Hand-over note after the visit to the server maker.

They fill the front bays of their storage servers with disks, and staff change failed ones from the aisle while the server runs. They want a 3.5-inch SAS hard drive in a hot-swap carrier, delivered as one unit.

- **Volume and cost:** 500,000 a year. Works cost 60 dollars at most, of which the carrier may take 4.
- **Storage:** 2 TB at 7,200 rpm. Their approved disks (95 mm across, 25 mm bore, 1.27 mm thick) hold 370 GB a side.
- **Bare drive:** outline and mounting holes to SFF-8301 (101.6 wide, at most 147 long and 26.1 high). Plug to SFF-8482, placed by SFF-8323.
- **Bay:** units stand on edge, 28 mm apart, between guides 107.5 mm apart. The drive's lower flank must lie 2.8 mm above the lower guide. The upper guide has a slot that a latch or ejector may use, 4 mm long and 3 mm deep, behind a 2 mm lip. Its rear edge is 177.3 mm ahead of the seated plug end.
- **Door:** closes 215 mm ahead of the plug end.
- **Lamps:** two on the backplane, 4.1 mm apart and 1 mm above the lower guide, must be seen from the aisle.
- **Swap:** one hand, no tools. Plugging and unplugging take up to 60 N; the hand should give no more than 30 N. The unit should be moved at least 4 mm before it is pulled free.
- **Mass:** 0.9 kg at most.
- **Heat:** fans draw 0.7 l/s through each unit from front to rear, at 5 to 45 °C. The air may warm by 15 K.
- **Radio noise:** the front must be closed by metal that touches the bay and the next unit.
- **Shock:** 250 g for 2 ms with the power off. A power cut must never leave the heads on the disks.

The designer's answer:

## What the bay, the hand and a fall ask

- **Disks:** one holds 740 GB, so 2 TB needs three, with six heads.
- **Room for rails:** 107.5 − 101.6 − 2.8 leaves 3.1 mm above the drive. The rails are thin and their screw heads must be sunk.
- **Hand:** 60 N at the plug against 30 N at the hand calls for leverage of 2:1 or more.
- **Heat:** I budget 10 W. At 0.7 l/s and 45 °C the air warms by 10 / (1.1 × 0.7) = 13 K, if the front lets it through.
- **Shock:** three disks of 23 g and two spacers make 74 g. At 250 g they push sideways with 0.074 × 250 × 9.81 = 180 N.

## The main choices

| Question | Chosen | Loses, and why |
|---|---|---|
| Where heads rest | On a ramp outside the rim | On a landing zone of the disk: a shock then slaps them on the surface |
| Base | Aluminium casting | Zinc: the base holds about 75 cm³, so it adds nearly 0.3 kg and breaks the 0.9 kg limit. Milling from solid turns four fifths into chips |
| Arms | One casting, slit | Four stacked arms: more pieces, and their height errors add up |
| Carrier | Zinc frame, plastic front | All plastic: no earth path. Thin steel tray: too thin to sink the screw heads |
| Drawing the plug | Folding lever | Fixed handle: the hand would need the full 60 N |

## Three disks and six heads in 26 mm

The disks stand 4.5 mm apart, which leaves 3.23 mm between them. Each arm is 1.5 mm thick, with 0.87 mm between its face and the disk for the head's suspension. Two 1.8 mm separator blades calm the air, 0.7 mm clear of the disks.

A spring disc clamps the stack. Six screws dish it by 0.35 mm for an estimated 750 N. With friction of 0.15 at both ends it holds 2 × 0.15 × 750 = 225 N, or about 310 g.

The pivot stands 57.5 mm from the spindle and the heads 50 mm from the pivot. A swing of 37° takes them from 5 mm outside the rim to a radius of 21 mm. A coil between two magnets drives them, and rubber sleeves on the yoke's posts bound the swing.

## Keeping the heads off the disks

When power fails, the coasting motor feeds the coil and drives the heads up the ramp. The circuit for this isn't in the model yet. The ramp has a hump for each lift tab, and a small magnet holds the parked arms. A turning shock could still throw them off, so a balanced hook swings in and catches the coil's fork.

## Clean air inside

The cover rests on metal pads 1.3 mm above the sealing land. They squeeze a 1.8 mm soft bead by 0.5 mm, whatever the screws' torque. Air enters only through a breather filter, and the disks blow it through a second filter in a cast duct.

## Getting it out with one hand

The lever turns on a 3 mm pin, 100 mm above the lower guide. Two prongs above the pin reach 2.7 mm into the bay's slot. Pulled open, they push on its rear edge; closed, they push behind the lip and drive the plug home.

The slot's depth limits the prongs, so the pin's place decides how far they move the unit. With the pin 4.8 mm ahead of the slot's rear edge it would be only 3.1 mm, so the pin stands 2.8 mm ahead. The prongs' corners lie 10.35 mm from it and move the unit √(10.35² − 7.5²) − 2.8 = 4.3 mm, of which the pin's play takes 0.1 mm. The prongs start 0.6 mm clear of the edge, so that they don't jam in the slot as they lean.

The lever's end is 79 mm below the pin and the slot's edge 7.5 mm above it. The ratio is 7:1 or more, so 60 N at the plug takes 9 N at most.

A button with 2 mm of travel turns a catch off the lever's lug, and a torsion spring starts the lever. Ledges on the front housing stop it at 45°. Folded, the unit is 193 mm long.

## Air, radio noise and light through one small face

Four vents run through lever and housing. Behind them a 0.3 mm steel shield has hexagonal holes 4.2 mm across. About 450 mm² stays open, so the air passes at some 1.5 m/s. Spring fingers bridge to the next unit and are pressed in by about 0.65 mm; a clip on the roof stands 0.9 mm over the rail and touches the bay. Two light pipes lie in grooves under the lower rail.

The controller chip gives its heat to the base through a pad squeezed to 1.2 mm. At 2.5 W and 3 W/mK that costs about 7 K.

## Pieces at 500,000 a year

| Piece | Material | Process and what it asks |
|---|---|---|
| Base | Aluminium A380 | Die-cast, electrocoated; seats milled in one set-up, so they need stock |
| Arm block | Aluminium A380 | Die-cast; bored and slit in one set-up |
| Separators | Aluminium A380 | Die-cast, cored holes |
| Spacers | Aluminium 6061-T6 | Turned from tube, both faces ground |
| Cover, shield | Stainless 304 | Pressed; progressive die |
| Disk clamp, ground clip | Stainless spring steel 301 | Blanked and formed |
| Damper plate | Stainless 430 | Blanked |
| Yokes | Steel DC01 | Pierced, blanked, nickel-plated |
| Yoke posts | Steel C10C | Cold-headed |
| Gasket | EPDM | Cured on the cover |
| Crash stops | FKM | Cut from tube |
| Ramp, inertia latch, catch | Acetal | Moulded; it slides well |
| Frame, lever | Zinc | Die-cast; the frame needs no machining |
| Bezel, button | PC-ABS V0 | Moulded, drafted along the depth |
| Light pipes | PC | Moulded in a polished tool |
| Finger strip | Phosphor bronze | Blanked, hemmed tightly round the shield's edge, plated |
| Lever and catch springs | Spring steel | Coiled |
| Board | FR4 | Six layers |
| Pad, foam, labels | Silicone, foam, PET | Steel-rule die |

**Bought:** spindle motor with fluid bearing, disks, heads, pivot cartridge, coil, magnets, preamplifier, feed-through, filters, controller, plug, motor contacts, pins, screws, washer and latch ball.

## Order of assembly

1. Screw the motor into the base and fit the filters.
2. Stack disks, spacers and separators; clamp them.
3. Slide the ramp over the rims and screw it down. Fit the lower yoke and the inertia latch.
4. Set the finished head stack on its post and swing it onto the ramp.
5. Fit feed-through, stops, upper yoke and cover, then damper and label.
6. Screw the board underneath.
7. Build the carrier: lever, spring, button and catch into the bezel, then shield, clip and frame.
8. Fix the drive between the rails with four countersunk 6-32 screws.

## Check against the brief

| Target | Verdict |
|---|---|
| 60 dollars, carrier 4 | Not costed. Served by the one-lump arm block and a frame used as cast |
| 2 TB, 7,200 rpm | Capacity met: 6 × 370 GB = 2.2 TB. Speed open: the motor driver must be added to the board, then tested |
| SFF-8301 | Met: 101.6 × 146.8 × 25.9 mm, where 101.6 × 147 × 26.1 is allowed; holes at the standard's places |
| SFF-8482 plug | Met: 29 contacts; by SFF-8323 20.68 mm off the middle, 3.5 mm above the underside |
| Guides, slot | Met: 107.0 over the rails (limit 107.5), 110.2 over the prongs (110.5), 26.4 wide without the spring fingers (28); flank at 2.8 |
| Door at 215 mm | Met: 193 mm |
| Lamps seen | Pipes line up; brightness to be tested |
| Hand 30 N, no tools | No tools: met. 9 N while the prongs push; the pull after they let go is to be tested |
| Moved 4 mm | Not shown yet: 4.2 mm with the pin's play leaves 0.2 mm for the tolerances of prongs and slot, which must be summed before release; to be measured in the bay |
| 0.9 kg | 0.75 kg budgeted; to be weighed |
| 15 K | 13 K at 10 W and 45 °C; to be tested. How hot motor and chips then get is to be worked out |
| Radio noise | Contacts provided; leakage to be tested |
| 250 g | Stack holds about 310 g by estimate; to be tested, heads included |
| Power cut | Open: a parking circuit must be designed into the board, then tested |

**Weak spots:**
- After the button is pressed, the lever's end springs out only about 5 mm before the prongs touch the slot; a finger must take it from there.
- The bead is squeezed by 28%, which is high. I choose soft rubber to keep the thin cover flat; its bow between the screws needs a sum.
- The control loops for motor and coil are unproven. This stays open: they must be worked out and proven on a running drive before release.

design.py (build123d, millimetres) builds the pieces and their assembly, and ends with product, the parts list, where each made piece names the folder of its shop programs. Its other words: bodies: what moves as one, the first standing still; joins: how the copies of a body hold; joints: a tree, each at 0 in the pose drawn; after: joints that move first; holds_by: the pair that keeps a setting, or hand, or load; stops: copies that meet at the end of a range; followers: pushed along until they touch; springs: their two ends; cables: drawn only; order: each copy with the way it comes from, and how far; show: about six seconds of the product at work; bends: pressed aside as the other moves; part_of: the larger machine; yearly: how many are made in a year; spec: the ratings, loads, sizes and flows of such a product; tools: tool points with their payload. Part 1 of 2:

FILE: design.py
"""3.5-inch SAS hard drive in a hot-swap carrier, standing on its long edge."""

from functools import cache
from math import acos, cos, degrees, radians, sin, tan

from build123d import *


# Drive: X across, Y from the front to the plug end, Z up from the underside.
WIDTH, LENGTH = 101.6, 146.8  # SFF-8301: 147 long and 26.1 high at most
UNC_D, UNC_PITCH = 3.505, 0.794  # 6-32 UNC
SIDE_HOLES, SIDE_HOLE_Z = (LENGTH - 130.1, LENGTH - 28.5), 6.35  # SFF-8301
BOTTOM_HOLES = [(x, LENGTH - y) for x in (-47.625, 47.625) for y in (41.28, 85.73)]  # SFF-8301
PLUG_X, PLUG_Z, PLUG_W, TONGUE_W, TONGUE_L, TONGUE_T = 20.68, 3.5, 42.73, 33.39, 4.9, 1.23  # SFF-8323 and SFF-8482
LOCKS, LOCK_D = [(x, -4.3) for x in (-19.4, 19.4)], 1.5  # the plug's board locks, from the root of its tongue
UNDERSIDE, FLOOR, LAND, RIM = 5, 7, 22.1, 23.4
CORE_DRAFT, SHROUD_R, SKIRT_T, DOWEL_D, DOWEL_H = 2, 48.5, 2.5, 3.4, 0.8
COVER_SCREWS = [(40.5, 4.5), (-35.5, 6.5), (47.5, 80.5), (-47.5, 80.5), (33, 143.5), (-33, 143.5)]
SIDE_RELIEF, SIDE_NOTCHES = (22.5, 122.5), (11, 137.5)
ACTUATOR_BAY = [(43.2, 60), (43.2, 83, 2), (47.2, 89, 2), (47.2, 133, 3), (41, 139.2, 3), (25, 139.2, 2), (22, 141, 2)]
FILTER_BAY = [(12, 10), (20, 2.8, 2), (34.2, 2.8, 2), (39.6, 12, 2), (46.8, 17.5, 2), (46.8, 24.5, 2), (36, 32)]
LUG_BAY = [(-33, 21), (-40, 16.5, 2), (-46.8, 17.5, 2), (-46.8, 24.5, 2), (-36, 32)]
CORNER_CORES = [(-47.5, -39, 3.1, 12), (-32, -27.2, 3.1, 7.7), (44.3, 47.5, 3.1, 11.5), (-46.8, -42.5, 140.4, 143.4), (42.5, 46.8, 140.4, 143.4)]

# Spindle
SPINDLE = (0, 51)
DISK_D, DISK_BORE, DISK_T, DISK_PITCH, STACK_MID = 95, 25, 1.27, 4.5, 15.2
DISKS = [STACK_MID + k * DISK_PITCH for k in (-1, 0, 1)]
STACK_LOW, STACK_TOP = DISKS[0] - DISK_T / 2, DISKS[-1] + DISK_T / 2
MOTOR_D, MOTOR_FLANGE_D, MOTOR_SEAT, MOTOR_SCREW_R, MOTOR_FOOT = 30, 43, 5.8, 19, 0.8
SPACER_D, SPACER_BORE, SPACER_T = 32, 25.04, DISK_PITCH - DISK_T
CLAMP_D, CLAMP_BORE, CLAMP_T, CLAMP_SCREW_R, CLAMP_DISH, BALANCE_D = 32, 10, 0.9, 8, 0.35, 1.6
BEAD_AT, BEAD_H, BEAD_R = (SPACER_D + DISK_BORE) / 4, 0.5, 4.5
SEPARATOR_T, SEPARATOR_R, SEPARATOR_ARC, LUG_R, LUG_W, LUG_ANGLES = 1.8, (26, 47.6), (185, 410), 52, 6, (215, 325, 42)
SHELF = DISKS[0] + (DISK_PITCH - SEPARATOR_T) / 2
BAY_FLOOR = SHELF - 0.5
FILTER_AT, FILTER_ANGLE, FILTER_SIZE, FILTER_GRIP, ISLAND_ARC = 53.5, 308, (7, 1.5, 11.5), 0.9, (297, 317)
BREATHER, BREATHER_HOLE = (-27, 114), 1.6

# Actuator: x from the pivot toward the heads
PIVOT, PARK, SWING = (13, 107), 199, 37
POST_D, POST_TOP, PIVOT_SEAT, CARTRIDGE_D, CARTRIDGE_BORE = 5, 23, 7.4, 13, 13.03
HUB_R, ARM_T, ARM_END, SWAGE_AT, SWAGE_D, HEAD_AT, TAB_END = 8.5, 1.5, 35, 32, 2, 50, 57.6
SLIT = DISK_PITCH - ARM_T
BLOCK_H = 3 * DISK_PITCH + ARM_T
ARM = [(ARM_END, 2.5, 1.5), (6, 6), (0, 6)]
ARM_WINDOW, COUNTERWEIGHT = [(17.1, 1.7, 1.2), (12, 2.2, 1.5)], 9.65  # these balance the actuator on its pivot
COIL_ANGLE, COIL_LEG, COIL_REAR, COIL_WINDING, COIL_T = 27, (12.5, 30.6), (-30.3, 5, 10), 3.5, 2.2
FORK_OUT, FORK_TIP, FORK_BARB, FORK_T = 4.6, 31, 32.3, 2.2
PREAMP_LAND, LATCH_PIN_D, LATCH_LEAD = (-5, 2), 1.5, 2
YOKE_T, YOKE_GAP, MAGNET_T, MAGNET_R, MAGNET_ARC = 3, 6.2, 1.5, (15, 27), 104
YOKE_SEAT, YOKE_ANGLE = STACK_MID - YOKE_GAP / 2 - YOKE_T, PARK - 180 + SWING / 2
YOKE = [(9.5, 8, 3), (0.3, 13.4, 3), (0.3, 19, 3), (6.2, 28.7, 4.5), (13, 28.7, 4), (20.5, 26.5, 3), (26, 19.5, 6), (34, 9.8, 6), (40, 2.5, 3)]
YOKE_HOLE_D, YOKE_EARS, YOKE_EAR_D, YOKE_POST_D, YOKE_POST_BORE, SPIGOTS = 3.5, [(5, -16), (5, 16)], 3, 4.6, 2.2, (1.75, 2.6)
YOKE_HEAD_D, YOKE_SCREW_L, EAR_SCREW_L = 5.5, 16, 6  # washer heads span the pierced holes
STOP_D, STOP_ALONG, BACK_POST_AT = 10, 24, 35
HOOK = [(1, 2), (-1, 9.3), (-1.65, 15.05, 0.5), (-4.8, 13.1, 0.3), (-4.2, 11.8), (-3.5, 12.1), (-2.7, 9.3), (-1.3, 2)]
HOOK_TAILS = [[(-1.6, -2), (-3.3, -9.6, 0.6), (-0.8, -9.6, 0.6), (1.9, -2)], [(2.2, -2), (5.3, -2.4, 0.8), (6.7, 0, 1), (7, 2, 0.8), (2.2, 2)]]  # they balance the hook on its post
HOOK_SWING, HOOK_T, HOOK_PLAY, BALL_AT, BALL_D, BALL_Z = 6, 3.75, 0.35, (-6.9, -6.5), 1, 0.5
RAMP_SEAT, RAMP_WALL, RAMP_SPAN, RAMP_REACH, RAMP_FOOT_T, RAMP_SLOT, RAMP_SLIDE = 7.3, (58.3, 60), (-4, 9.8), 55.8, 1.6, DISK_T + 0.5, 2.2
RAMP_SCREW, RAMP_PEG, RAMP_HEEL = (53, -10), (47, -20), (58.3, 3)
CUP_D, CUP_BORE, CUP_FLOOR, CUP_TOP, CRUSH = 6.8, 5.2, 1.3, 2, 0.2  # for an ISO 7089 M2 washer
RAMP_RIB = [(58.2, -7), (55.9, -13.3), (57.4, -13.8), (59.5, -7.5)]
RAMP_FOOT = [(60, -4), *RAMP_RIB[:1:-1], (49.5, -23.3, 2.5), (43.6, -23.3, 2.5), (43.6, -14.5, 2.5), (49.5, -4.6, 2), (58.5, -4)]
RAMP_LIFT = [(-3, -0.25), (-1.5, 0.2), (1, 0.2), (2, 0.3), (RAMP_SPAN[1] - 2, 0.3), (RAMP_SPAN[1], -0.25)]  # along the swing, over the flying tab
FLEX, FLEX_SCREW_X, FLEX_SLOT = (-22, 128), 11, (14, 5)

# Board
BOARD_Z, BOARD_T = 1.8, 1
BOARD_TOP = BOARD_Z + BOARD_T
BOARD = [(-37, 79, 2), (44, 79, 2), (44, 141.3, 1), (-37, 141.3, 2)]
BOARD_SCREWS = [(30, 84), (40.5, 132.6), (-4.5, 136.5), (-32, 136.5), (-32, 84), (-14, 117)]
CONTROLLER, CONTROLLER_W, CONTROLLER_T, PAD_SIZE, PAD_T = (22, 117), 14, 1.5, (12, 12), 1.5
MOTOR_CONTACTS, CONTACT_X, FLEX_T, LOCK_HOLE, BOARD_VENT_D = (0, 82), (-3, -1, 1, 3), 0.2, 1.7, 2
FOAM_T, FOAM_HOLE, FOAM = 3, 6, [(-36, 89, 1), (-27, 89, 1), (-27, 80, 1), (-8, 80, 1), (-8, 112, 1), (-19, 112, 1), (-19, 123, 1), (-36, 123, 1)]

# Cover
COVER_T, FIELD_RISE, FIELD_R, RECESS, LABEL_T = 0.6, 1.8, 1.2, 0.5, 0.1
COVER_TOP = RIM + COVER_T + FIELD_RISE
COVER = [(44, 0.4, 2), (46.5, 4, 2), (46.5, 7.5, 1), (50.2, 10, 2), (50.2, 74, 2), (50.8, 76.5, 2), (50.8, 85, 2), (50.2, 87.5, 2), (50.2, 138, 4), (42, 146.6, 4),
         (-42, 146.6, 4), (-50.2, 138, 4), (-50.2, 87.5, 2), (-50.8, 85, 2), (-50.8, 76.5, 2), (-50.2, 74, 2), (-50.2, 7, 2), (-45, 0.4, 2)]
FIELD = [(20, 4, 12), (46.5, 18.5, 7), (46.5, 67, 12), (36.5, 85, 4), (46.5, 94, 5), (46.5, 138, 8),
         (-46.5, 138, 8), (-46.5, 94, 5), (-36.5, 85, 4), (-47.5, 65, 20), (-47.5, 31, 30), (-20.5, 4, 30)]
DAMPER = [(18, 9.5, 8), (41, 22, 3), (41, 65, 13), (24, 93, 23), (-24, 93, 23), (-42, 63, 17), (-42, 33.5, 25), (-18, 9.5, 25)]
ROUND_DIP, ROUND_DIP_D, LONG_DIP, LONG_DIP_SIZE, PIVOT_DIP_D = (31.5, 115), 19, (4.5, 122), (29, 12, 5), 11
LABEL = [(24, 14.5, 8), (24, 112, 3), (15, 121.5, 3), (-34.5, 121.5, 8), (-34.5, 26, 8), (-22, 14.5, 8)]
GASKET_W, GASKET_T, GASKET_TAPER = 1.3, 1.8, 10
GASKET = [(35, 1.5, 2), (40.5, 11, 2), (49.3, 17.4, 3), (49.3, 68.3, 3), (44.3, 75, 3), (44.3, 82.7, 3), (48.4, 88.7, 3), (48.4, 133.4, 3), (41.5, 140.3, 3), (25.4, 140.3, 3), (22.4, 142.4, 3),
          (-22.4, 142.4, 3), (-25.4, 140.3, 3), (-41.5, 140.3, 3), (-48.4, 133.4, 3), (-48.4, 88.7, 3), (-44.3, 82.7, 3), (-44.3, 75, 3), (-49.3, 68.3, 3), (-49.3, 15.5, 3), (-33, 11, 3), (-26, 1.5, 3)]

# Carrier: x from the middle of the lever, y from the drive's front, z from the floor. Rails and prongs suit the server maker's own bay.
MIDDLE, LOW_RAIL_T, TOP_RAIL_T, RAIL_GAP, RAIL_X, RAIL_TIP, LEAD_IN = 13, 2.8, 2.3, WIDTH + 0.3, (-6.2, 12.8), (134.5, 2), 2.5
FRAME_H, SCREW_X = LOW_RAIL_T + RAIL_GAP + TOP_RAIL_T, MIDDLE - SIDE_HOLE_Z
SPARE_HOLES = [(9.7, 132.5), (8, 126.5), (9.7, 57.5), (8, 9)]
HEAD_D, HEAD_ANGLE, HEAD_SUNK, SCREW_L, SPARE_D, SPARE_SINK_D = 6, 100, 0.2, 5.56, 3.2, 5.4
RAIL_PANEL, RAIL_PANEL_SIZE, ROUNDEL, ROUNDEL_D, STICKER, STICKER_SIZE = (2.4, 79), (7, 34), (2.4, 50), 13, (3.5, 30), (12, 14)
BACK, SHIELD_T, WALL_T, WALL_EDGE, WINDOW_W = -21.5, 0.3, 3, -12.4, 18
WALL = BACK + SHIELD_T
HALF, BODY_HALF, FACE_HALF, FACE, FLANK, SEAM, SUNK, COLLAR = 13.2, 12.6, 7.4, -46.4, -42.5, -41, -43.8, -37.1
BEZEL_H, ROOF_T, ROOF_EDGE, CHEEK_X, BAY_HALF, SHOULDER, LEDGE, DRAFT = 106.4, 1.2, -34, 11.1, 9.5, -24.5, 1, 0.6
BEZEL_PLAN = [(BODY_HALF, BACK, 0.4), (BODY_HALF, COLLAR), (HALF, COLLAR), (HALF, FLANK, 1), (FACE_HALF, FACE, 1)]
HINGE, HINGE_D, HEEL_R, KNUCKLE_R, OPEN = (-33.3, 100), 3, 3.2, 3.2, 45  # 2.8 ahead of the slot's rear edge, so that the prongs move the unit 4.3
VENTS, VENT_SIZE, DIVIDER_END, SILL = [33.9 + 12.9 * k for k in range(4)], (16, 10.5), -35.5, HINGE[1] - 2.8
LEVER_TOP, PRONG_TOP, PRONG_BACK, NOTCH_W, NOTCH_Z, PLATE_Z, PLATE_SIZE = 105, 110.2, -31.1, 13.2, 102.5, 89, (10, 15)
BUTTON_Z, BUTTON_W, BUTTON_FACE, STROKE, DIMPLE_D = 10.4, 10, -44.6, 2, 6
WELL_FRONT, WELL_HALF, WELL_TOP, STEM_Z = -42, 5.4, 27.3, 4.1
WELLS = [(WELL_HALF, BUTTON_Z - WELL_HALF, BUTTON_Z + WELL_HALF), (3.4, BUTTON_Z, 22), (WELL_HALF, 17.4, WELL_TOP)]
CATCH, CATCH_PIN_D, CATCH_ARM_T, CATCH_HALF, BARB_Y, BARB_PLAY = (-30.5, 23.3), 2, 2.5, 2.9, -38.1, 0.4
CATCH_WIRE, CATCH_SPRING_D, CATCH_SPRING_L, PEG_D = 0.5, 5, BACK - CATCH[0], 3.4
WIRE, COIL_R, COIL_PITCH, COIL_TURNS, COIL_X, LEG_ANGLES, LEG_LENGTHS, LEG_SEAT = 0.7, 2.5, 0.75, 5, 4.8, (27.1, 12.5), (16.6, 11), -43.4
WRAP = 360 * COIL_TURNS + 90 - sum(LEG_ANGLES)
LEG_X = COIL_X + COIL_PITCH * WRAP / 360
BEZEL_SCREWS = [(0, 97.5), (9, 13)]  # the upper one lies behind the hinge, and takes the lever's pull
PIPE_X, PIPE_W, PIPE_T, PIPE_Z, PIPE_PEGS, PIPE_PEG_D = (-2.05, 2.05), 3, 1.6, (0.2, 1.65), (0, 65, 135), 1.8
CHANNEL_HALF, CHANNEL_TOP, GRILLE_HALF, GRILLE_SUNK, LUG_HALF, LUG_UNDER = 4.1, 3.8, 8.4, 1.35, 3, 24.1
RIB_X, RIB_Z, RIB_H, RIB_SLOT_X, RIB_SLOT_Z = (8.6, 10.7), (45, 80), 2.5, (8.2, 11.15), (43.5, 82)
SHIELD_HALF, SHIELD_FOOT, SHIELD_LIP, SHIELD_EDGE, FLANGE_W, FLANGE_EDGE, HEX_AF, HEX_PITCH = 12.85, 4, -37, -36.2, 21.2, -29, 4.2, 5.25
KNEE_R, HEM, PINCH, BEDDED, SLOT_W, STRIP_MID = 1, 185, 0.05, 0.06, 0.5, 46.5
FINGERS = dict(t=0.08, leg=0.95, count=11, pitch=8.25, grip=SHIELD_T + 0.02, edge=0.6, land=2.2, rise=14, slope=9, crown=2.5, fall=31, tip=0, notch=3, slot=9)
CLIP = dict(t=0.06, leg=0.7, count=5, pitch=3.55, grip=ROOF_T - 2 * PINCH, edge=1.6, land=2.2, rise=13.5, slope=6.2, crown=1.5, fall=25, tip=SHIELD_T + BEDDED, notch=3.6, slot=7.3)
FINGER_LAND = (-SHIELD_HALF - SHIELD_T, 92.5)  # the fingers' tips slide on the edge of the frame's wall
CLIP_BARB, CLIP_BARB_HALF = ROOF_EDGE + CLIP["edge"] - 0.3, 1.2

SUB = Mode.SUBTRACT


def outline(points):
    """A flat face through (x, y) or (x, y, corner radius)."""
    face = Face(Wire.make_polygon([p[:2] for p in points]))
    for x, y, radius in (p for p in points if len(p) > 2):
        face = face.fillet_2d(radius, [face.vertices().sort_by_distance((x, y, 0))[0]])
    return face


def across_x(half):
    return half + [(-x, *rest) for x, *rest in half[::-1]]


def across_y(half):
    return half + [(x, -y, *rest) for x, y, *rest in half[::-1]]


def turned(point, angle, about=(0, 0)):
    c, s = cos(radians(angle)), sin(radians(angle))
    return about[0] + point[0] * c - point[1] * s, about[1] + point[0] * s + point[1] * c


def level(z):
    return Plane.XY.offset(z)


def front(y):
    """A sketch in x and z, which extrudes toward the viewer."""
    return Plane.XZ.offset(-y)


def side(x):
    """A sketch in y and z."""
    return Plane.YZ.offset(x)


def box(x0, x1, y0, y1, radius=0):
    return outline([(x, y, radius) if radius else (x, y) for x, y in ((x0, y0), (x1, y0), (x1, y1), (x0, y1))])


def corners(w, h, radius):
    return across_x([(w / 2, -h / 2, radius), (w / 2, h / 2, radius)])


def sector(radii, start, end):
    (inner, outer), angles = radii, (start, (start + end) / 2, end)
    a, b = ([turned((r, 0), angle) for angle in angles] for r in (inner, outer))
    return Face(Wire([Edge.make_line(a[0], b[0]), Edge.make_three_point_arc(*b), Edge.make_line(b[2], a[2]), Edge.make_three_point_arc(*a[::-1])]))


def on_leg(along, out):
    """A place beside the middle line of the coil's leg, which points at the pivot."""
    return turned((-along, out), -COIL_ANGLE)


MOTOR_SCREWS = [turned((MOTOR_SCREW_R, 0), a, SPINDLE) for a in (30, 150, 270)]
CLAMP_SCREWS = [turned((CLAMP_SCREW_R, 0), 60 * k) for k in range(6)]
LUGS = [turned((LUG_R, 0), a, SPINDLE) for a in LUG_ANGLES]
STOP_AT, LATCH_AT = on_leg(STOP_ALONG, FORK_OUT + STOP_D / 2), on_leg(FORK_TIP - 1.4, (COIL_WINDING / 2 + FORK_OUT) / 2)
YOKE_HOLES = [*[turned((-STOP_AT[0], s * STOP_AT[1]), s * SWING / 2) for s in (-1, 1)], (BACK_POST_AT, 0)]
YOKE_POSTS, EAR_SCREWS = ([turned(p, YOKE_ANGLE, PIVOT) for p in places] for places in (YOKE_HOLES, YOKE_EARS))
FLEX_SCREWS = [(FLEX[0] + x, FLEX[1]) for x in (-FLEX_SCREW_X, FLEX_SCREW_X)]
RAMP_HOLE, RAMP_DOWEL, RAMP_PAD = (turned(p, PARK, PIVOT) for p in (RAMP_SCREW, RAMP_PEG, RAMP_HEEL))
RAMP_SPINDLE = turned((SPINDLE[0] - PIVOT[0], SPINDLE[1] - PIVOT[1]), -PARK)
RAMP_COLLAR = RAMP_SEAT + RAMP_FOOT_T - 0.05  # the ramp's screw bears on this metal, and only nips the plastic
CRUSH_TOP = RAMP_COLLAR + CRUSH
FILTER = turned((FILTER_AT, 0), FILTER_ANGLE, SPINDLE)
PLUG = (PLUG_X, LENGTH - TONGUE_L)
LOCK_HOLES = [(PLUG[0] + x, PLUG[1] + y) for x, y in LOCKS]
HEX_HOLES = [((k - 1.5 + row % 2 / 2 - 0.25) * HEX_PITCH, 30.5 + row * HEX_PITCH * cos(radians(30))) for row in range(11) for k in range(4)]

# Tapped holes in the base: thread, pitch, tapped depth, the way in, and their mouths.
DOWN, UP = (0, 0, -1), (0, 0, 1)
TOP_TAPS = [(2.5, 0.45, 6.2, DOWN, [(*p, RIM) for p in COVER_SCREWS]),
            (2, 0.4, 4.7, DOWN, [(*PIVOT, POST_TOP)]),
            (2, 0.4, 4.4 + DOWEL_H, DOWN, [(*p, YOKE_SEAT + DOWEL_H) for p in YOKE_POSTS]),
            (2, 0.4, 4.3, DOWN, [(*RAMP_HOLE, RAMP_COLLAR)]),
            (2, 0.4, 3.8, DOWN, [*[(*p, SHELF) for p in LUGS], *[(*p, YOKE_SEAT) for p in EAR_SCREWS + FLEX_SCREWS]]),
            (2, 0.4, 3.5, DOWN, [(*p, MOTOR_SEAT) for p in MOTOR_SCREWS])]
OUTER_TAPS = [(2, 0.4, 3.7, UP, [(*p, BOARD_TOP) for p in BOARD_SCREWS]),
              (UNC_D, UNC_PITCH, 4, UP, [(*p, 0) for p in BOTTOM_HOLES]),
              *[(UNC_D, UNC_PITCH, 5.3, (-s, 0, 0), [(s * WIDTH / 2, y, SIDE_HOLE_Z) for y in SIDE_HOLES]) for s in (-1, 1)]]


def tap_drill(d, pitch):
    return round(d - pitch, 2 if d < 3 else 1)

def base_casting(stock=0):
    """The base before it is drilled, with stock on its seats."""
    with BuildPart() as base:
        with BuildSketch(side(0)):
            Polygon((0, 0), (LENGTH - 0.2, 0), (LENGTH, FLOOR), (LENGTH - 0.35, LAND), (0, LAND), align=None)
        extrude(amount=WIDTH / 2, both=True)
        fillet(base.edges().filter_by(Axis.Z).group_by(Axis.Y)[0], 1.5)
        with BuildSketch(level(LAND)):  # pads that set the gasket's squeeze
            with Locations(*COVER_SCREWS):
                Circle(2.3)
            with Locations(*[(x, y) for x in (-48.9, 48.9) for y in (3, LENGTH - 3)]):
                RectangleRounded(3, 4.6, 1)
        extrude(amount=RIM - LAND, taper=5)

        with BuildSketch(level(LAND)):  # disk chamber
            with Locations(SPINDLE):
                Circle(SHROUD_R)
            add(outline(across_x(ACTUATOR_BAY)))
        extrude(amount=FLOOR - LAND, taper=CORE_DRAFT, mode=SUB)
        with BuildSketch(level(LAND)):
            add([outline(FILTER_BAY), outline(LUG_BAY)])
            with Locations(SPINDLE):  # an island and a dam part off a duct, which the filter closes
                add(sector((SHROUD_R - 2, FILTER_AT - FILTER_SIZE[0] / 2 + FILTER_GRIP), *ISLAND_ARC), mode=SUB)
                with PolarLocations(FILTER_AT + FILTER_SIZE[0] - FILTER_GRIP, 1, FILTER_ANGLE):
                    RectangleRounded(FILTER_SIZE[0], 5.4, 1, mode=SUB)
        extrude(amount=BAY_FLOOR - LAND, taper=CORE_DRAFT, mode=SUB)
        with BuildSketch(level(BAY_FLOOR)):
            with Locations(FILTER):
                Rectangle(FILTER_SIZE[0], FILTER_SIZE[1], rotation=FILTER_ANGLE)
        extrude(amount=LAND - BAY_FLOOR, taper=-1.5, mode=SUB)

        with BuildSketch():  # underside, inside its skirt
            add(box(SKIRT_T - WIDTH / 2, WIDTH / 2 - SKIRT_T, SKIRT_T - 0.3, LENGTH - SKIRT_T, 2))
        extrude(amount=UNDERSIDE, taper=4, mode=SUB)
        with BuildSketch(level(LAND - 2.5)):
            add([box(*core, 0.6) for core in CORNER_CORES])
        extrude(amount=UNDERSIDE + 2.5 - LAND, taper=-CORE_DRAFT, mode=SUB)
        with BuildSketch():  # room for the backplane's socket
            add(box(PLUG_X - 23.5, PLUG_X + 23.5, LENGTH - TONGUE_L - 0.7, LENGTH + 2, 1))
        extrude(amount=FLOOR - 0.2, taper=3, mode=SUB)

        with BuildSketch(level(UNDERSIDE)):  # seat of the thermal pad
            with Locations(CONTROLLER):
                Rectangle(PAD_SIZE[0] + 0.3, PAD_SIZE[1] + 0.3)
        extrude(amount=0.5, taper=10, mode=SUB)

        hanging = [([SPINDLE], 24, 3), (MOTOR_SCREWS, 3, 0.6), (BOTTOM_HOLES, 3.15, 0), ([RAMP_HOLE], 2.7, 2.5), (BOARD_SCREWS, 2.7, BOARD_TOP), (YOKE_POSTS + EAR_SCREWS + FLEX_SCREWS, 2.7, 3)]
        for places, radius, z in hanging:
            with BuildSketch(level(UNDERSIDE)):
                with Locations(*places):
                    Circle(radius)
            extrude(amount=z - UNDERSIDE, taper=4)
        standing = [([PIVOT], 4.5, PIVOT_SEAT + stock), (YOKE_POSTS, 3.4, YOKE_SEAT + stock), (EAR_SCREWS, 2.7, YOKE_SEAT + stock), (LUGS, 3.2, SHELF + stock), (BOARD_SCREWS, 2.7, 8.5),
                    ([RAMP_HOLE, RAMP_DOWEL], 3.4, RAMP_SEAT + stock), ([RAMP_PAD], 1.7, RAMP_SEAT + stock)]
        for places, radius, z in standing:
            with BuildSketch(level(FLOOR)):
                with Locations(*places):
                    Circle(radius)
            extrude(amount=z - FLOOR, taper=3)
        for places, z0, z1 in ((YOKE_POSTS, YOKE_SEAT, YOKE_SEAT + DOWEL_H), ([RAMP_HOLE, RAMP_DOWEL], RAMP_SEAT, RAMP_COLLAR)):  # dowels of yoke and ramp
            with BuildSketch(level(z0)):
                with Locations(*places):
                    Circle(DOWEL_D / 2 + stock)
            extrude(amount=z1 + stock - z0, taper=3 if stock else 0)
        for z0, z1 in ((FLOOR, 8.9), (UNDERSIDE, 3.2)):  # bosses of the side holes
            with BuildSketch(level(z0)):
                add([box(x - 4, x + 4, y - 3.5, y + 3.5) for x in (-46.2, 46.2) for y in SIDE_HOLES])
            extrude(amount=z1 - z0, taper=4)
        with BuildSketch(level(PIVOT_SEAT)):
            with Locations(PIVOT):
                Circle(POST_D / 2 - 0.02 + 2 * stock)
        extrude(amount=POST_TOP + stock - PIVOT_SEAT, taper=1.3 if stock else 0)
        with BuildSketch(level(FLOOR)):  # seat and slot of the feed-through
            with Locations(FLEX):
                RectangleRounded(30, 10, 3)
        extrude(amount=YOKE_SEAT + stock - FLOOR, taper=4)
        with BuildSketch(level(UNDERSIDE)):
            with Locations(FLEX):
                RectangleRounded(*FLEX_SLOT, 1)
        extrude(amount=5, taper=3, mode=SUB)
        with BuildSketch(level(FLOOR)):  # motor seat and bore
            with Locations(SPINDLE):
                Circle(MOTOR_FLANGE_D / 2 + 0.5)
        extrude(amount=MOTOR_SEAT + stock - FLOOR, taper=4 if stock else 0, mode=SUB)
        with BuildSketch(level(FLOOR)):
            with Locations(SPINDLE):
                Circle(MOTOR_D / 2 + 0.02 - stock)
        extrude(amount=-FLOOR, taper=3 if stock else 0, mode=SUB)

        for s in (-1, 1):  # flanks: only the pads round the side holes touch the rails
            with BuildSketch(side(s * WIDTH / 2)):
                add(box(*SIDE_RELIEF, -1, RIM + 1))
                with Locations((SIDE_HOLES[1], SIDE_HOLE_Z / 2)):
                    Rectangle(10, 2 * SIDE_HOLE_Z + 2, mode=SUB)
            extrude(amount=-s * 0.3, mode=SUB)
            with BuildSketch(side(s * WIDTH / 2)):
                with Locations(*[(y, RIM) for y in SIDE_NOTCHES]):
                    RectangleRounded(8, 7, 1)
            extrude(amount=-s * 1.3, taper=5, mode=SUB)
        with BuildSketch(front(0)):
            with Locations((-43, 20.3), (43, 20.3)):
                SlotOverall(7, 1.6)
        extrude(amount=-0.5, taper=10, mode=SUB)
    return base.part


def make_base():
    with BuildPart() as base:
        add(base_casting())
        for d, pitch, depth, way, mouths in TOP_TAPS + OUTER_TAPS:
            with Locations(*[Plane(mouth, z_dir=way) for mouth in mouths]):
                Cylinder(d / 2, depth, align=(Align.CENTER, Align.CENTER, Align.MIN), mode=SUB)
                Cylinder(tap_drill(d, pitch) / 2, depth + 1.5 * pitch, align=(Align.CENTER, Align.CENTER, Align.MIN), mode=SUB)
        with Locations((*BREATHER, FLOOR)):
            Hole(BREATHER_HOLE / 2, 3)
    return base.part


def cover_form(skin):
    """All that lies under the cover's inner face (skin 0) or its outer face (skin COVER_T)."""
    top = RIM + skin + FIELD_RISE
    with BuildPart() as form:
        with BuildSketch(level(RIM + skin)):
            add(box(-62, 62, -12, LENGTH + 12))
        extrude(amount=-10 - skin)
        with BuildSketch(level(RIM + skin)):
            add(outline(FIELD))
            offset(amount=(skin - COVER_T) * tan(radians(22.5)))
        extrude(amount=FIELD_RISE, taper=45)
        fillet(form.faces().sort_by(Axis.Z)[-1].edges(), FIELD_R + skin)
        fillet(form.faces().filter_by(Axis.Z).sort_by(Axis.Z)[1].inner_wires()[0].edges(), FIELD_R + COVER_T - skin)
        with BuildSketch(level(top)):
            add(outline(DAMPER))
            offset(amount=1.1)
            with Locations(ROUND_DIP):
                Circle(ROUND_DIP_D / 2)
            with Locations(LONG_DIP):
                RectangleRounded(*LONG_DIP_SIZE)
            offset(amount=(COVER_T - skin) * tan(radians(15)))
        extrude(amount=-RECESS, taper=60, mode=SUB)
        with BuildSketch(level(top)):  # the pivot's screw seat
            with Locations(PIVOT):
                Circle(PIVOT_DIP_D / 2 + 1 + (COVER_T - skin) * tan(radians(15)))
        extrude(amount=-FIELD_RISE, taper=60, mode=SUB)
    return form.part


COVER_HOLES = [*[(p, 2.9) for p in COVER_SCREWS], (PIVOT, 2.3)]


def make_cover():
    with BuildPart() as cover:
        with BuildSketch(level(RIM - 1)):
            add(outline(COVER))
            for place, d in COVER_HOLES:
                with Locations(place):
                    Circle(d / 2, mode=SUB)
        extrude(amount=5)
        add(cover_form(COVER_T), mode=Mode.INTERSECT)
        add(cover_form(0), mode=SUB)
    return cover.part


def plate(face, thickness, holes=()):
    """A flat piece with round holes (place, d)."""
    with BuildPart() as piece:
        with BuildSketch():
            add(face)
            for place, d in holes:
                with Locations(place):
                    Circle(d / 2, mode=SUB)
        extrude(amount=thickness)
    return piece.part


def ring(d, bore, height):
    return plate(Face(Wire.make_circle(d / 2)), height, [((0, 0), bore)] if bore else [])


def make_damper():
    return plate(outline(DAMPER), RECESS)


def make_label():
    return plate(outline(LABEL), LABEL_T)


def make_sticker():
    return plate(outline(corners(*STICKER_SIZE, 0.5)), LABEL_T)


def make_gasket():
    """A tapered bead of 30 Shore A, cured on the cover and squeezed 0.5"""
    path = outline(GASKET).outer_wire()
    with BuildPart() as gasket:
        with BuildSketch(level(RIM)):
            add(Face(path.offset_2d(GASKET_W / 2), [path.offset_2d(-GASKET_W / 2)]))
        extrude(amount=-GASKET_T, taper=GASKET_TAPER)
    return gasket.part


def make_motor_stator():
    """Flange and bearing sleeve of the spindle motor"""
    with BuildPart() as stator:
        with BuildSketch(Plane.XZ):
            Polygon((0, MOTOR_FOOT), (MOTOR_D / 2, MOTOR_FOOT), (MOTOR_D / 2, MOTOR_SEAT), (MOTOR_FLANGE_D / 2, MOTOR_SEAT), (MOTOR_FLANGE_D / 2, FLOOR), (5, FLOOR), (5, 18), (0, 18), align=None)
        revolve()
        with Locations(*[(x - SPINDLE[0], y - SPINDLE[1], FLOOR) for x, y in MOTOR_SCREWS]):
            Hole(1.1)
    return stator.part


def clamp_seat(r):
    """The cone on the hub onto which the screws dish the clamp."""
    return STACK_TOP + BEAD_H - CLAMP_DISH * (BEAD_AT - r) / (BEAD_AT - CLAMP_SCREW_R)


HUB_TOP, CLAMP_TOP = clamp_seat(CLAMP_SCREW_R), STACK_TOP + BEAD_H + CLAMP_T


def make_motor_hub():
    """Its spigot centres the clamp"""
    r, spigot, seat = DISK_BORE / 2 - 0.02, CLAMP_BORE / 2 - 0.08, CLAMP_SCREW_R + 2
    with BuildPart() as hub:
        with BuildSketch(Plane.XZ):
            Polygon((5.04, 7.5), (SPACER_D / 2, 7.5), (SPACER_D / 2, STACK_LOW), (r, STACK_LOW), (r, STACK_TOP), (seat, STACK_TOP), (seat, clamp_seat(seat)),
                    (spigot, clamp_seat(spigot)), (spigot, CLAMP_TOP), (0, CLAMP_TOP), (0, 18.04), (5.04, 18.04), align=None)
        revolve()
        with Locations(*[(*p, HUB_TOP) for p in CLAMP_SCREWS]):
            Hole(1, 5)
    return hub.part


def make_motor_flex():
    """The end of the motor's flex, with a pad for each phase and the star point"""
    return plate(Face.make_rect(9, 7), FLEX_T)


def make_motor_contacts():
    """Four springs on the board press on those pads; they stand 0.8 higher when free"""
    height = UNDERSIDE - FLEX_T - BOARD_TOP
    with BuildPart() as contacts:
        Box(9, 3.5, height - 0.6, align=(Align.CENTER, Align.CENTER, Align.MIN))
        with Locations(*[(x, 0, height - 0.3) for x in CONTACT_X]):
            Box(0.8, 2, 0.6)
    return contacts.part


def make_platter():
    return ring(DISK_D, DISK_BORE, DISK_T)


def make_spacer():
    return ring(SPACER_D, SPACER_BORE, SPACER_T)


CLAMP_HOLES = [((0, 0), CLAMP_BORE), *[(p, 2.2) for p in CLAMP_SCREWS], *[(turned(p, 30), BALANCE_D) for p in CLAMP_SCREWS]]


def clamp_form(skin):
    """All that lies under the clamp's lower face (skin 0) or its upper face (skin CLAMP_T)."""
    bend, off = degrees(acos(1 - BEAD_H / 2 / BEAD_R)), skin - CLAMP_T / 2
    with BuildPart() as form:
        with BuildSketch(Plane.XZ):
            with BuildLine():
                flat = Line((0, BEAD_H + skin), (BEAD_AT - 2 * BEAD_R * sin(radians(bend)), BEAD_H + skin))
                knee = JernArc(flat @ 1, flat % 1, BEAD_R + off, -bend)
                bead = JernArc(knee @ 1, knee % 1, BEAD_R - off, 2 * bend)
                rim = PolarLine(bead @ 1, 5, bend)
                Polyline(rim @ 1, ((rim @ 1).X, -5), (0, -5), flat @ 0)
            make_face()
        revolve()
    return form.part


def make_disk_clamp():
    """A spring disc whose bead bears over the middle of the spacers; its screws dish it 0.35 onto the hub, for about 750 N; drawn free"""
    with BuildPart() as clamp:
        add(plate(Face(Wire.make_circle(CLAMP_D / 2)), 5, CLAMP_HOLES).translate((0, 0, -1)))
        add(clamp_form(CLAMP_T), mode=Mode.INTERSECT)
        add(clamp_form(0), mode=SUB)
    return clamp.part


def make_separator():
    """A blade that calms the air between two platters"""
    lugs = [turned((LUG_R, 0), a) for a in LUG_ANGLES]
    with BuildPart() as separator:
        with BuildSketch() as blade:
            add(sector(SEPARATOR_R, *SEPARATOR_ARC))
            fillet(blade.vertices(), 2)
            for angle in LUG_ANGLES:
                with PolarLocations(LUG_R - 3, 1, angle):
                    SlotCenterToCenter(6, LUG_W)
        extrude(amount=SEPARATOR_T)
        with BuildSketch(level(SEPARATOR_T)):
            with Locations(*lugs):
                Circle(LUG_W / 2 - 0.1)
        extrude(amount=DISK_PITCH - SEPARATOR_T, taper=3)
        with BuildSketch(level(DISK_PITCH)):
            with Locations(*lugs):
                Circle(1.25)
        extrude(amount=-DISK_PITCH, taper=-4.5, mode=SUB)
    return separator.part


def make_recirculation_filter():
    length, thickness, height = FILTER_SIZE
    return plate(box(-length / 2, length / 2, -thickness / 2, thickness / 2), height)


def make_breather_filter():
    return ring(12, 0, 5)


def make_pivot_shaft():
    """The cartridge's fixed part, clamped between base and cover"""
    height = RIM - PIVOT_SEAT
    with BuildPart() as shaft:
        with BuildSketch(Plane.XZ):
            Polygon((POST_D / 2, 0), (4.3, 0), (4.3, 0.5), (3.5, 0.5), (3.5, height - 0.7), (4.3, height - 0.7), (4.3, height), (POST_D / 2, height), align=None)
        revolve()
    return shaft.part


def make_pivot_sleeve():
    """The cartridge's turning part; its flange sets the height of the arms"""
    r, low, top = CARTRIDGE_D / 2, PIVOT_SEAT + 0.54, STACK_MID + BLOCK_H / 2
    with BuildPart() as sleeve:
        with BuildSketch(Plane.XZ):
            Polygon((3.54, low), (r, low), (r, top), (r + 0.8, top), (r + 0.8, top + 0.4), (4.5, top + 0.4), (4.5, top - 0.04), (3.54, top - 0.04), align=None)
        revolve()
    return sleeve.part


def fork_arm(tip):
    inside = COIL_WINDING / 2 + 0.03
    return [(0, 5), on_leg(6, FORK_OUT), (*on_leg(tip, FORK_OUT), 0.4), (*on_leg(tip, inside), 0.5), (*on_leg(COIL_LEG[0] - 0.04, inside), 3)]


def block_casting(stock=0):
    """Hub, arms in one lump, the preamplifier's land and the coil's fork, whose longer tip the inertia latch catches"""
    with BuildPart() as block:
        with BuildSketch():
            Circle(HUB_R)
            add(outline(across_y(ARM)))
        extrude(amount=BLOCK_H / 2 + stock, both=True, taper=1.3)
        with BuildSketch():
            add(box(*PREAMP_LAND, 0, COUNTERWEIGHT))
        extrude(amount=BLOCK_H / 2 - 1, both=True, taper=1.3)
        with BuildSketch():
            add(outline(across_y(ARM_WINDOW)))
        extrude(amount=BLOCK_H / 2 + stock, both=True, taper=-1.5, mode=SUB)
        with BuildSketch(front(-HUB_R)):
            add(box(*PREAMP_LAND, -BLOCK_H / 2 + 1, BLOCK_H / 2 - 1))
        extrude(amount=-2.5, taper=-3)
        with BuildSketch():
            add(outline(fork_arm(FORK_TIP) + across_y(fork_arm(FORK_BARB))[5:]))
        extrude(amount=FORK_T / 2, both=True)
    return block.part


def make_arm_block():
    with BuildPart() as block:
        add(block_casting())
        for z in DISKS:  # slits between the arms
            with BuildSketch(level(z - STACK_MID - SLIT / 2)):
                add(sector((HUB_R + 0.05, ARM_END + 5), -50, 50))
            extrude(amount=SLIT, mode=SUB)
        for place, d in (((0, 0), CARTRIDGE_BORE), ((SWAGE_AT, 0), SWAGE_D), (LATCH_AT, LATCH_PIN_D + 0.05)):
            with Locations(place):
                Hole(d / 2)
    return block.part


def make_voice_coil():
    """Each leg stays under its own pole over the whole swing"""
    rim = outline(across_y([*[(*on_leg(along, COIL_WINDING / 2), 4) for along in COIL_LEG], COIL_REAR])).outer_wire()
    return plate(Face(rim, [rim.offset_2d(-COIL_WINDING)]), COIL_T)


HEAD_GAP, BEAM_T = (SLIT - DISK_T) / 2, 0.1  # from an arm's face to its platter
SLIDER_Z = HEAD_GAP - 0.3  # the sprung sliders fly nanometres over the platters; drawn 0.05 off

def make_suspension():
    """Base plate with its swage boss, load beam, slider, and a lift tab that steps back to pass over the ramp's lip; z points at the platter"""
    head, end = HEAD_AT - SWAGE_AT, TAB_END - SWAGE_AT
    beam = [(3, 2 * BEAM_T), (head - 2, SLIDER_Z), (head + 1, SLIDER_Z), (head + 3, BEAM_T), (end, BEAM_T)]
    with BuildPart() as suspension:
        with BuildSketch(Plane.XZ):
            Polygon((-2.5, 0), (3, 0), *[(x, z - BEAM_T) for x, z in beam], *beam[::-1], (-2.5, 2 * BEAM_T), align=None)
        extrude(amount=3, both=True)
        with BuildSketch():
            add(outline(across_y([(-2.5, 2.3), (4, 2.3), (head + 1, 0.7), (head + 1.5, 0.3), (end, 0.3)])))
        extrude(amount=1, mode=Mode.INTERSECT)
        with BuildSketch(level(SLIDER_Z)):
            with Locations((head, 0)):
                Rectangle(1.2, 1)
        extrude(amount=0.25)
        with BuildSketch():
            Circle(SWAGE_D / 2 + 0.015)
        extrude(amount=-0.6)
        Hole(0.7)
    return suspension.part


def make_preamplifier():
    with BuildPart() as preamp:
        with BuildSketch(front(0)):
            Rectangle(6, 13)
        extrude(amount=0.5)
        with BuildSketch(front(-0.5)):
            Rectangle(3.5, 5)
        extrude(amount=0.6)
    return preamp.part


YOKE_PIERCINGS = [*[(p, YOKE_HOLE_D) for p in YOKE_HOLES], *[(p, YOKE_EAR_D) for p in YOKE_EARS]]


def make_yoke():
    return plate(outline(across_y(YOKE)), YOKE_T, YOKE_PIERCINGS)


def make_magnet():
    return plate(sector(MAGNET_R, -MAGNET_ARC / 2, MAGNET_ARC / 2), MAGNET_T)


def post_profile():
    (foot, pilot), tight, loose, r = SPIGOTS, YOKE_HOLE_D / 2 + 0.03, DOWEL_D / 2, YOKE_POST_D / 2
    return [(tight, -foot), (tight, 0), (r, 0), (r, YOKE_GAP), (loose, YOKE_GAP), (loose, YOKE_GAP + pilot - 0.7), (loose - 0.25, YOKE_GAP + pilot)]


def make_yoke_post():
    """Its knurled foot is pressed into the lower yoke, clear of the base's dowel, and its pilot leads the upper one down"""
    profile, bore = post_profile(), YOKE_POST_BORE / 2
    with BuildPart() as post:
        with BuildSketch(Plane.XZ):
            Polygon((bore, profile[0][1]), *profile, (bore, profile[-1][1]), align=None)
        revolve()
    return post.part


def make_crash_stop():
    return ring(STOP_D, YOKE_POST_D, YOKE_GAP)


def make_inertia_latch():
    """A turning shock swings its hook before the fork's tip as the parked arms start to move; the magnet's pull on its ball opens it again"""
    foot = 0.15
    height = YOKE_GAP - HOOK_PLAY - foot
    with BuildPart() as latch:
        with BuildSketch():
            add(outline(HOOK))
        extrude(amount=HOOK_T, taper=DRAFT)
        with BuildSketch(level(height - 0.3)):
            add([outline(tail) for tail in HOOK_TAILS])
        extrude(amount=0.3 - height, taper=-DRAFT)
        with BuildSketch(level(-foot)):
            Circle(YOKE_POST_D / 2 + 1.1)
        extrude(amount=height + foot, taper=DRAFT)
        with BuildSketch():  # this finger passes under the coil
            with Locations((BALL_AT[0] + 2, BALL_AT[1])):
                SlotCenterToCenter(4, 2.7)
        extrude(amount=2 * BALL_Z)
        with BuildSketch(level(height)):
            Circle(YOKE_POST_D / 2 + 0.15)
        extrude(amount=-YOKE_GAP, taper=DRAFT, mode=SUB)
        with Locations(BALL_AT):
            Hole(BALL_D / 2 - 0.03)
    return latch.part


def make_ramp():
    """It straddles the platters' rim, and sets the heads down 2 inside it"""
    (inner, outer), (tail, nose) = RAMP_WALL, RAMP_SPAN
    flying = DISK_T / 2 + HEAD_GAP - BEAM_T  # from a platter's middle to the lift tab
    platters = [(0, z - RAMP_SEAT) for z in DISKS]
    with BuildPart() as ramp:
        with BuildSketch():
            add(outline(RAMP_FOOT))
        extrude(amount=RAMP_FOOT_T)
        with BuildSketch(level(RAMP_FOOT_T)):  # the washer lies in a cup, and keeps the ramp from sliding back
            with Locations(RAMP_SCREW):
                Circle(CUP_D / 2)
        extrude(amount=CUP_TOP - RAMP_FOOT_T)
        with Locations((*RAMP_SCREW, CUP_TOP)):
            Hole(CUP_BORE / 2, CUP_TOP - CUP_FLOOR)
        with BuildSketch(level(CUP_FLOOR)):  # the washer crushes three ribs until it meets the dowel; drawn uncrushed
            with Locations(RAMP_SCREW):
                with PolarLocations((DOWEL_D + CUP_BORE) / 4, 3, 180, 270):
                    Rectangle(1.2, 0.8)
        extrude(amount=CRUSH_TOP - RAMP_SEAT - CUP_FLOOR)
        with BuildSketch():
            with Locations(*[(x, y + RAMP_SLIDE / 2) for x, y in (RAMP_SCREW, RAMP_PEG)]):  # it slides over the rim on two dowels
                SlotCenterToCenter(RAMP_SLIDE, DOWEL_D + 0.06, rotation=90)
        extrude(amount=CUP_TOP, mode=SUB)
        with BuildSketch():
            add(outline([(outer, tail), (outer, nose + 0.4, 0.4), (inner, nose + 0.4, 0.4), (inner, tail), *RAMP_RIB]))  # the wall runs on as a rib, past the screw
        extrude(amount=DISKS[-1] + 2.4 - RAMP_SEAT, taper=DRAFT)
        with BuildSketch(side(inner + 0.5)):  # a finger for each platter, with a hump that keeps the tabs parked
            with Locations(*platters):
                add(outline(across_y([(y, flying + lift) for y, lift in RAMP_LIFT])))
        extrude(amount=RAMP_REACH - inner - 0.5)
        with BuildSketch(side(RAMP_REACH)):  # blades that keep the parked sliders apart
            with Locations(*platters):
                RectangleRounded(4, DISK_T - 0.1, 0.4)
        extrude(amount=HEAD_AT - 1.2 - RAMP_REACH, taper=DRAFT)
        with Locations(*[(*RAMP_SPINDLE, z) for _, z in platters]):
            Cylinder(DISK_D / 2 + 0.4, RAMP_SLOT, mode=SUB)
    return ramp.part


def make_feed_through():
    """Seals the floor's slot and reaches down to the board"""
    with BuildPart() as feed:
        with BuildSketch():
            RectangleRounded(29, 9, 3)
            with Locations((-FLEX_SCREW_X, 0), (FLEX_SCREW_X, 0)):
                Circle(1.1, mode=SUB)
        extrude(amount=2)
        with BuildSketch():
            Rectangle(FLEX_SLOT[0] - 1.5, FLEX_SLOT[1] - 1.5)
        extrude(amount=BOARD_TOP - YOKE_SEAT)
        with BuildSketch():
            add(box(-6, 8, -4.5, -3))
        extrude(amount=10)
    return feed.part


def make_board():
    return plate(outline(BOARD), BOARD_T, [*[(p, 2.2) for p in BOARD_SCREWS], *[(p, LOCK_HOLE) for p in LOCK_HOLES], (BREATHER, BOARD_VENT_D)])


def make_controller():
    return plate(Face.make_rect(CONTROLLER_W, CONTROLLER_W), CONTROLLER_T)


def make_thermal_pad():
    return plate(outline(corners(*PAD_SIZE, 1)), PAD_T)


def make_foam_sheet():
    return plate(outline(FOAM), FOAM_T, [(BREATHER, FOAM_HOLE)])


# SFF-8482 contacts along the tongue: 15 for power, 7 for the first port, 7 for the second; those that make first are 0.5 longer, and are drawn like the rest
POWER_PINS = [15.875 - 1.27 * k for k in range(15)][::-1]
PORT_PINS = [-15.875 + 1.27 * k for k in range(7)]
SECOND_PINS = [-7.5 + 0.8 * k for k in range(7)]


def make_sas_plug():
    """SFF-8482 plug, its origin at the root of the tongue"""
    with BuildPart() as plug:
        with BuildSketch(front(0)):
            add(box(-PLUG_W / 2, PLUG_W / 2, -2.8, 1.3))
        extrude(amount=0.5)
        with BuildSketch(front(-0.5)):
            add(box(-PLUG_W / 2, PLUG_W / 2, BOARD_TOP - PLUG_Z, 1.3))
        extrude(amount=2.5)
        with BuildSketch(front(0)):
            Rectangle(TONGUE_W, TONGUE_T)
            add(box(-8, -2.2, 0, 1.75))  # the bridge that keeps a SATA socket out
            with Locations((1.2 - PLUG_W / 2, 0), (PLUG_W / 2 - 1.2, 0)):
                Rectangle(2.4, 4)
        extrude(amount=-TONGUE_L)
        chamfer(plug.faces().group_by(Axis.Y)[-1].edges(), 0.3)
        with BuildSketch():  # channels with flared mouths take the socket's guide arms
            flank = PLUG_W / 2 - 2.4
            Polygon((flank - 0.1, 0), (flank + 1.1, 0), (flank + 1.1, TONGUE_L - 1.5), (flank + 2, TONGUE_L), (flank - 0.1, TONGUE_L), align=None)
            mirror(about=Plane.YZ)
        extrude(amount=1.2, both=True, mode=SUB)
        with BuildSketch(level(BOARD_TOP - PLUG_Z)):  # ears, whose locks are soldered through the board
            with Locations(*LOCKS):
                Rectangle(3.8, 3)
        extrude(amount=1.6)
        with BuildSketch(level(BOARD_TOP - PLUG_Z)):
            with Locations(*LOCKS):
                Circle(LOCK_D / 2)
        extrude(amount=-BOARD_T - 0.4)
        for pins, z, width in ((POWER_PINS + PORT_PINS, -TONGUE_T / 2, 0.84), (SECOND_PINS, 1.75, 0.5)):
            with Locations(*[(x, 2.2, z) for x in pins]):
                Box(width, 4.4, 0.1)
        with Locations(*[(x, -4, BOARD_TOP - PLUG_Z + 0.1) for x in POWER_PINS + PORT_PINS + SECOND_PINS]):  # solder tails
            Box(0.35, 2.1, 0.2)
    return plug.part


def rail_room():
    """The room between the rails, drafted both ways from the line of the screws."""
    with BuildPart() as room:
        for x in (FINGER_LAND[0] - 1, RAIL_X[1] + 1):
            with BuildSketch(side(SCREW_X)):
                add(box(WALL + WALL_T, LENGTH + 30, LOW_RAIL_T, LOW_RAIL_T + RAIL_GAP, 2.5))
            extrude(amount=x - SCREW_X, taper=-DRAFT)
    return room.part


def make_frame():
    (left, right), (shoulder, tip) = RAIL_X, RAIL_TIP
    with BuildPart() as frame:
        with BuildSketch(side(left)):
            add(outline([(WALL, 0, 1.5), (LENGTH - LEAD_IN, 0), (LENGTH, 1), (LENGTH, FRAME_H), (WALL, FRAME_H, 1.5)]))
        extrude(amount=right - left)
        for edge, top in ((WALL_EDGE, FRAME_H - 5.8), FINGER_LAND):  # the front wall backs the whole bezel
            with BuildSketch(side(left)):
                add(box(WALL, WALL + WALL_T, SHIELD_FOOT - 0.3, top))
            extrude(amount=edge - left)
        add(rail_room(), mode=SUB)
        with BuildSketch(level(FRAME_H)):  # narrowed tip of the upper rail
            add(outline([(left - 1, shoulder - 1.5), (left + 0.5, shoulder), (tip, shoulder), (tip, LENGTH - 2), (tip + 2, LENGTH + 0.5), (left - 1, LENGTH + 0.5)]))
            add(outline([(right + 0.5, LENGTH - 3), (right + 0.5, LENGTH + 0.5), (right - 3, LENGTH + 0.5)]))
        extrude(amount=-TOP_RAIL_T - 1, mode=SUB)
        with BuildSketch():  # lead-in of the lower rail
            for x, way in ((left, 1), (right, -1)):
                add(outline([(x, LENGTH - 2 * LEAD_IN), (x + way * (LEAD_IN - 0.5), LENGTH), (x, LENGTH)]))
        extrude(amount=LOW_RAIL_T + 1, dir=UP, mode=SUB)
        with BuildSketch(level(FRAME_H)):
            with Locations(RAIL_PANEL):
                RectangleRounded(*RAIL_PANEL_SIZE, 1)
            with Locations(ROUNDEL):
                Circle(ROUNDEL_D / 2)
        extrude(amount=-0.2, mode=SUB)
        for z, way in ((FRAME_H, 1), (0, -1)):
            with Locations(*[Plane((SCREW_X, y, z), z_dir=(0, 0, way)) for y in SIDE_HOLES]):
                CounterSinkHole(1.9, HEAD_D / 2 + HEAD_SUNK * tan(radians(HEAD_ANGLE / 2)), 4, HEAD_ANGLE)
            with Locations(*[Plane((*p, z), z_dir=(0, 0, way)) for p in SPARE_HOLES]):
                CounterSinkHole(SPARE_D / 2, SPARE_SINK_D / 2, 4, HEAD_ANGLE)
        with BuildSketch():  # grooves of the light pipes
            for x in PIPE_X:
                add(box(x - PIPE_W / 2 - 0.15, x + PIPE_W / 2 + 0.15, WALL - 2, LENGTH + 2))
        extrude(amount=PIPE_Z[0] + PIPE_T, taper=3, mode=SUB)
        with Locations(*[(x, y, 0) for x in PIPE_X for y in PIPE_PEGS]):
            Hole(PIPE_PEG_D / 2, 4)
        with BuildSketch(front(WALL)):  # air windows and screw holes
            with Locations(*[(0, z) for z in VENTS]):
                RectangleRounded(WINDOW_W, VENT_SIZE[1], 1.5)
            with Locations(*BEZEL_SCREWS):
                Circle(1.3)
        extrude(amount=-WALL_T - 0.5, taper=2, mode=SUB)
        with BuildSketch(front(WALL)):  # peg of the catch's spring
            with Locations((0, BUTTON_Z)):
                Circle(PEG_D / 2)
        extrude(amount=2.5, taper=3)
    return frame.part


def cheek_relief(play, rear=SHOULDER):
    """The corner that the lever's cheek swings in; its slant stops the open lever."""
    y, z = turned((HEEL_R + play, 0), -OPEN, HINGE)
    floor = HINGE[1] - HEEL_R - 0.3 - play
    return [(rear, z + (rear - y) / tan(radians(OPEN))), (y + (floor - z) * tan(radians(OPEN)), floor)]
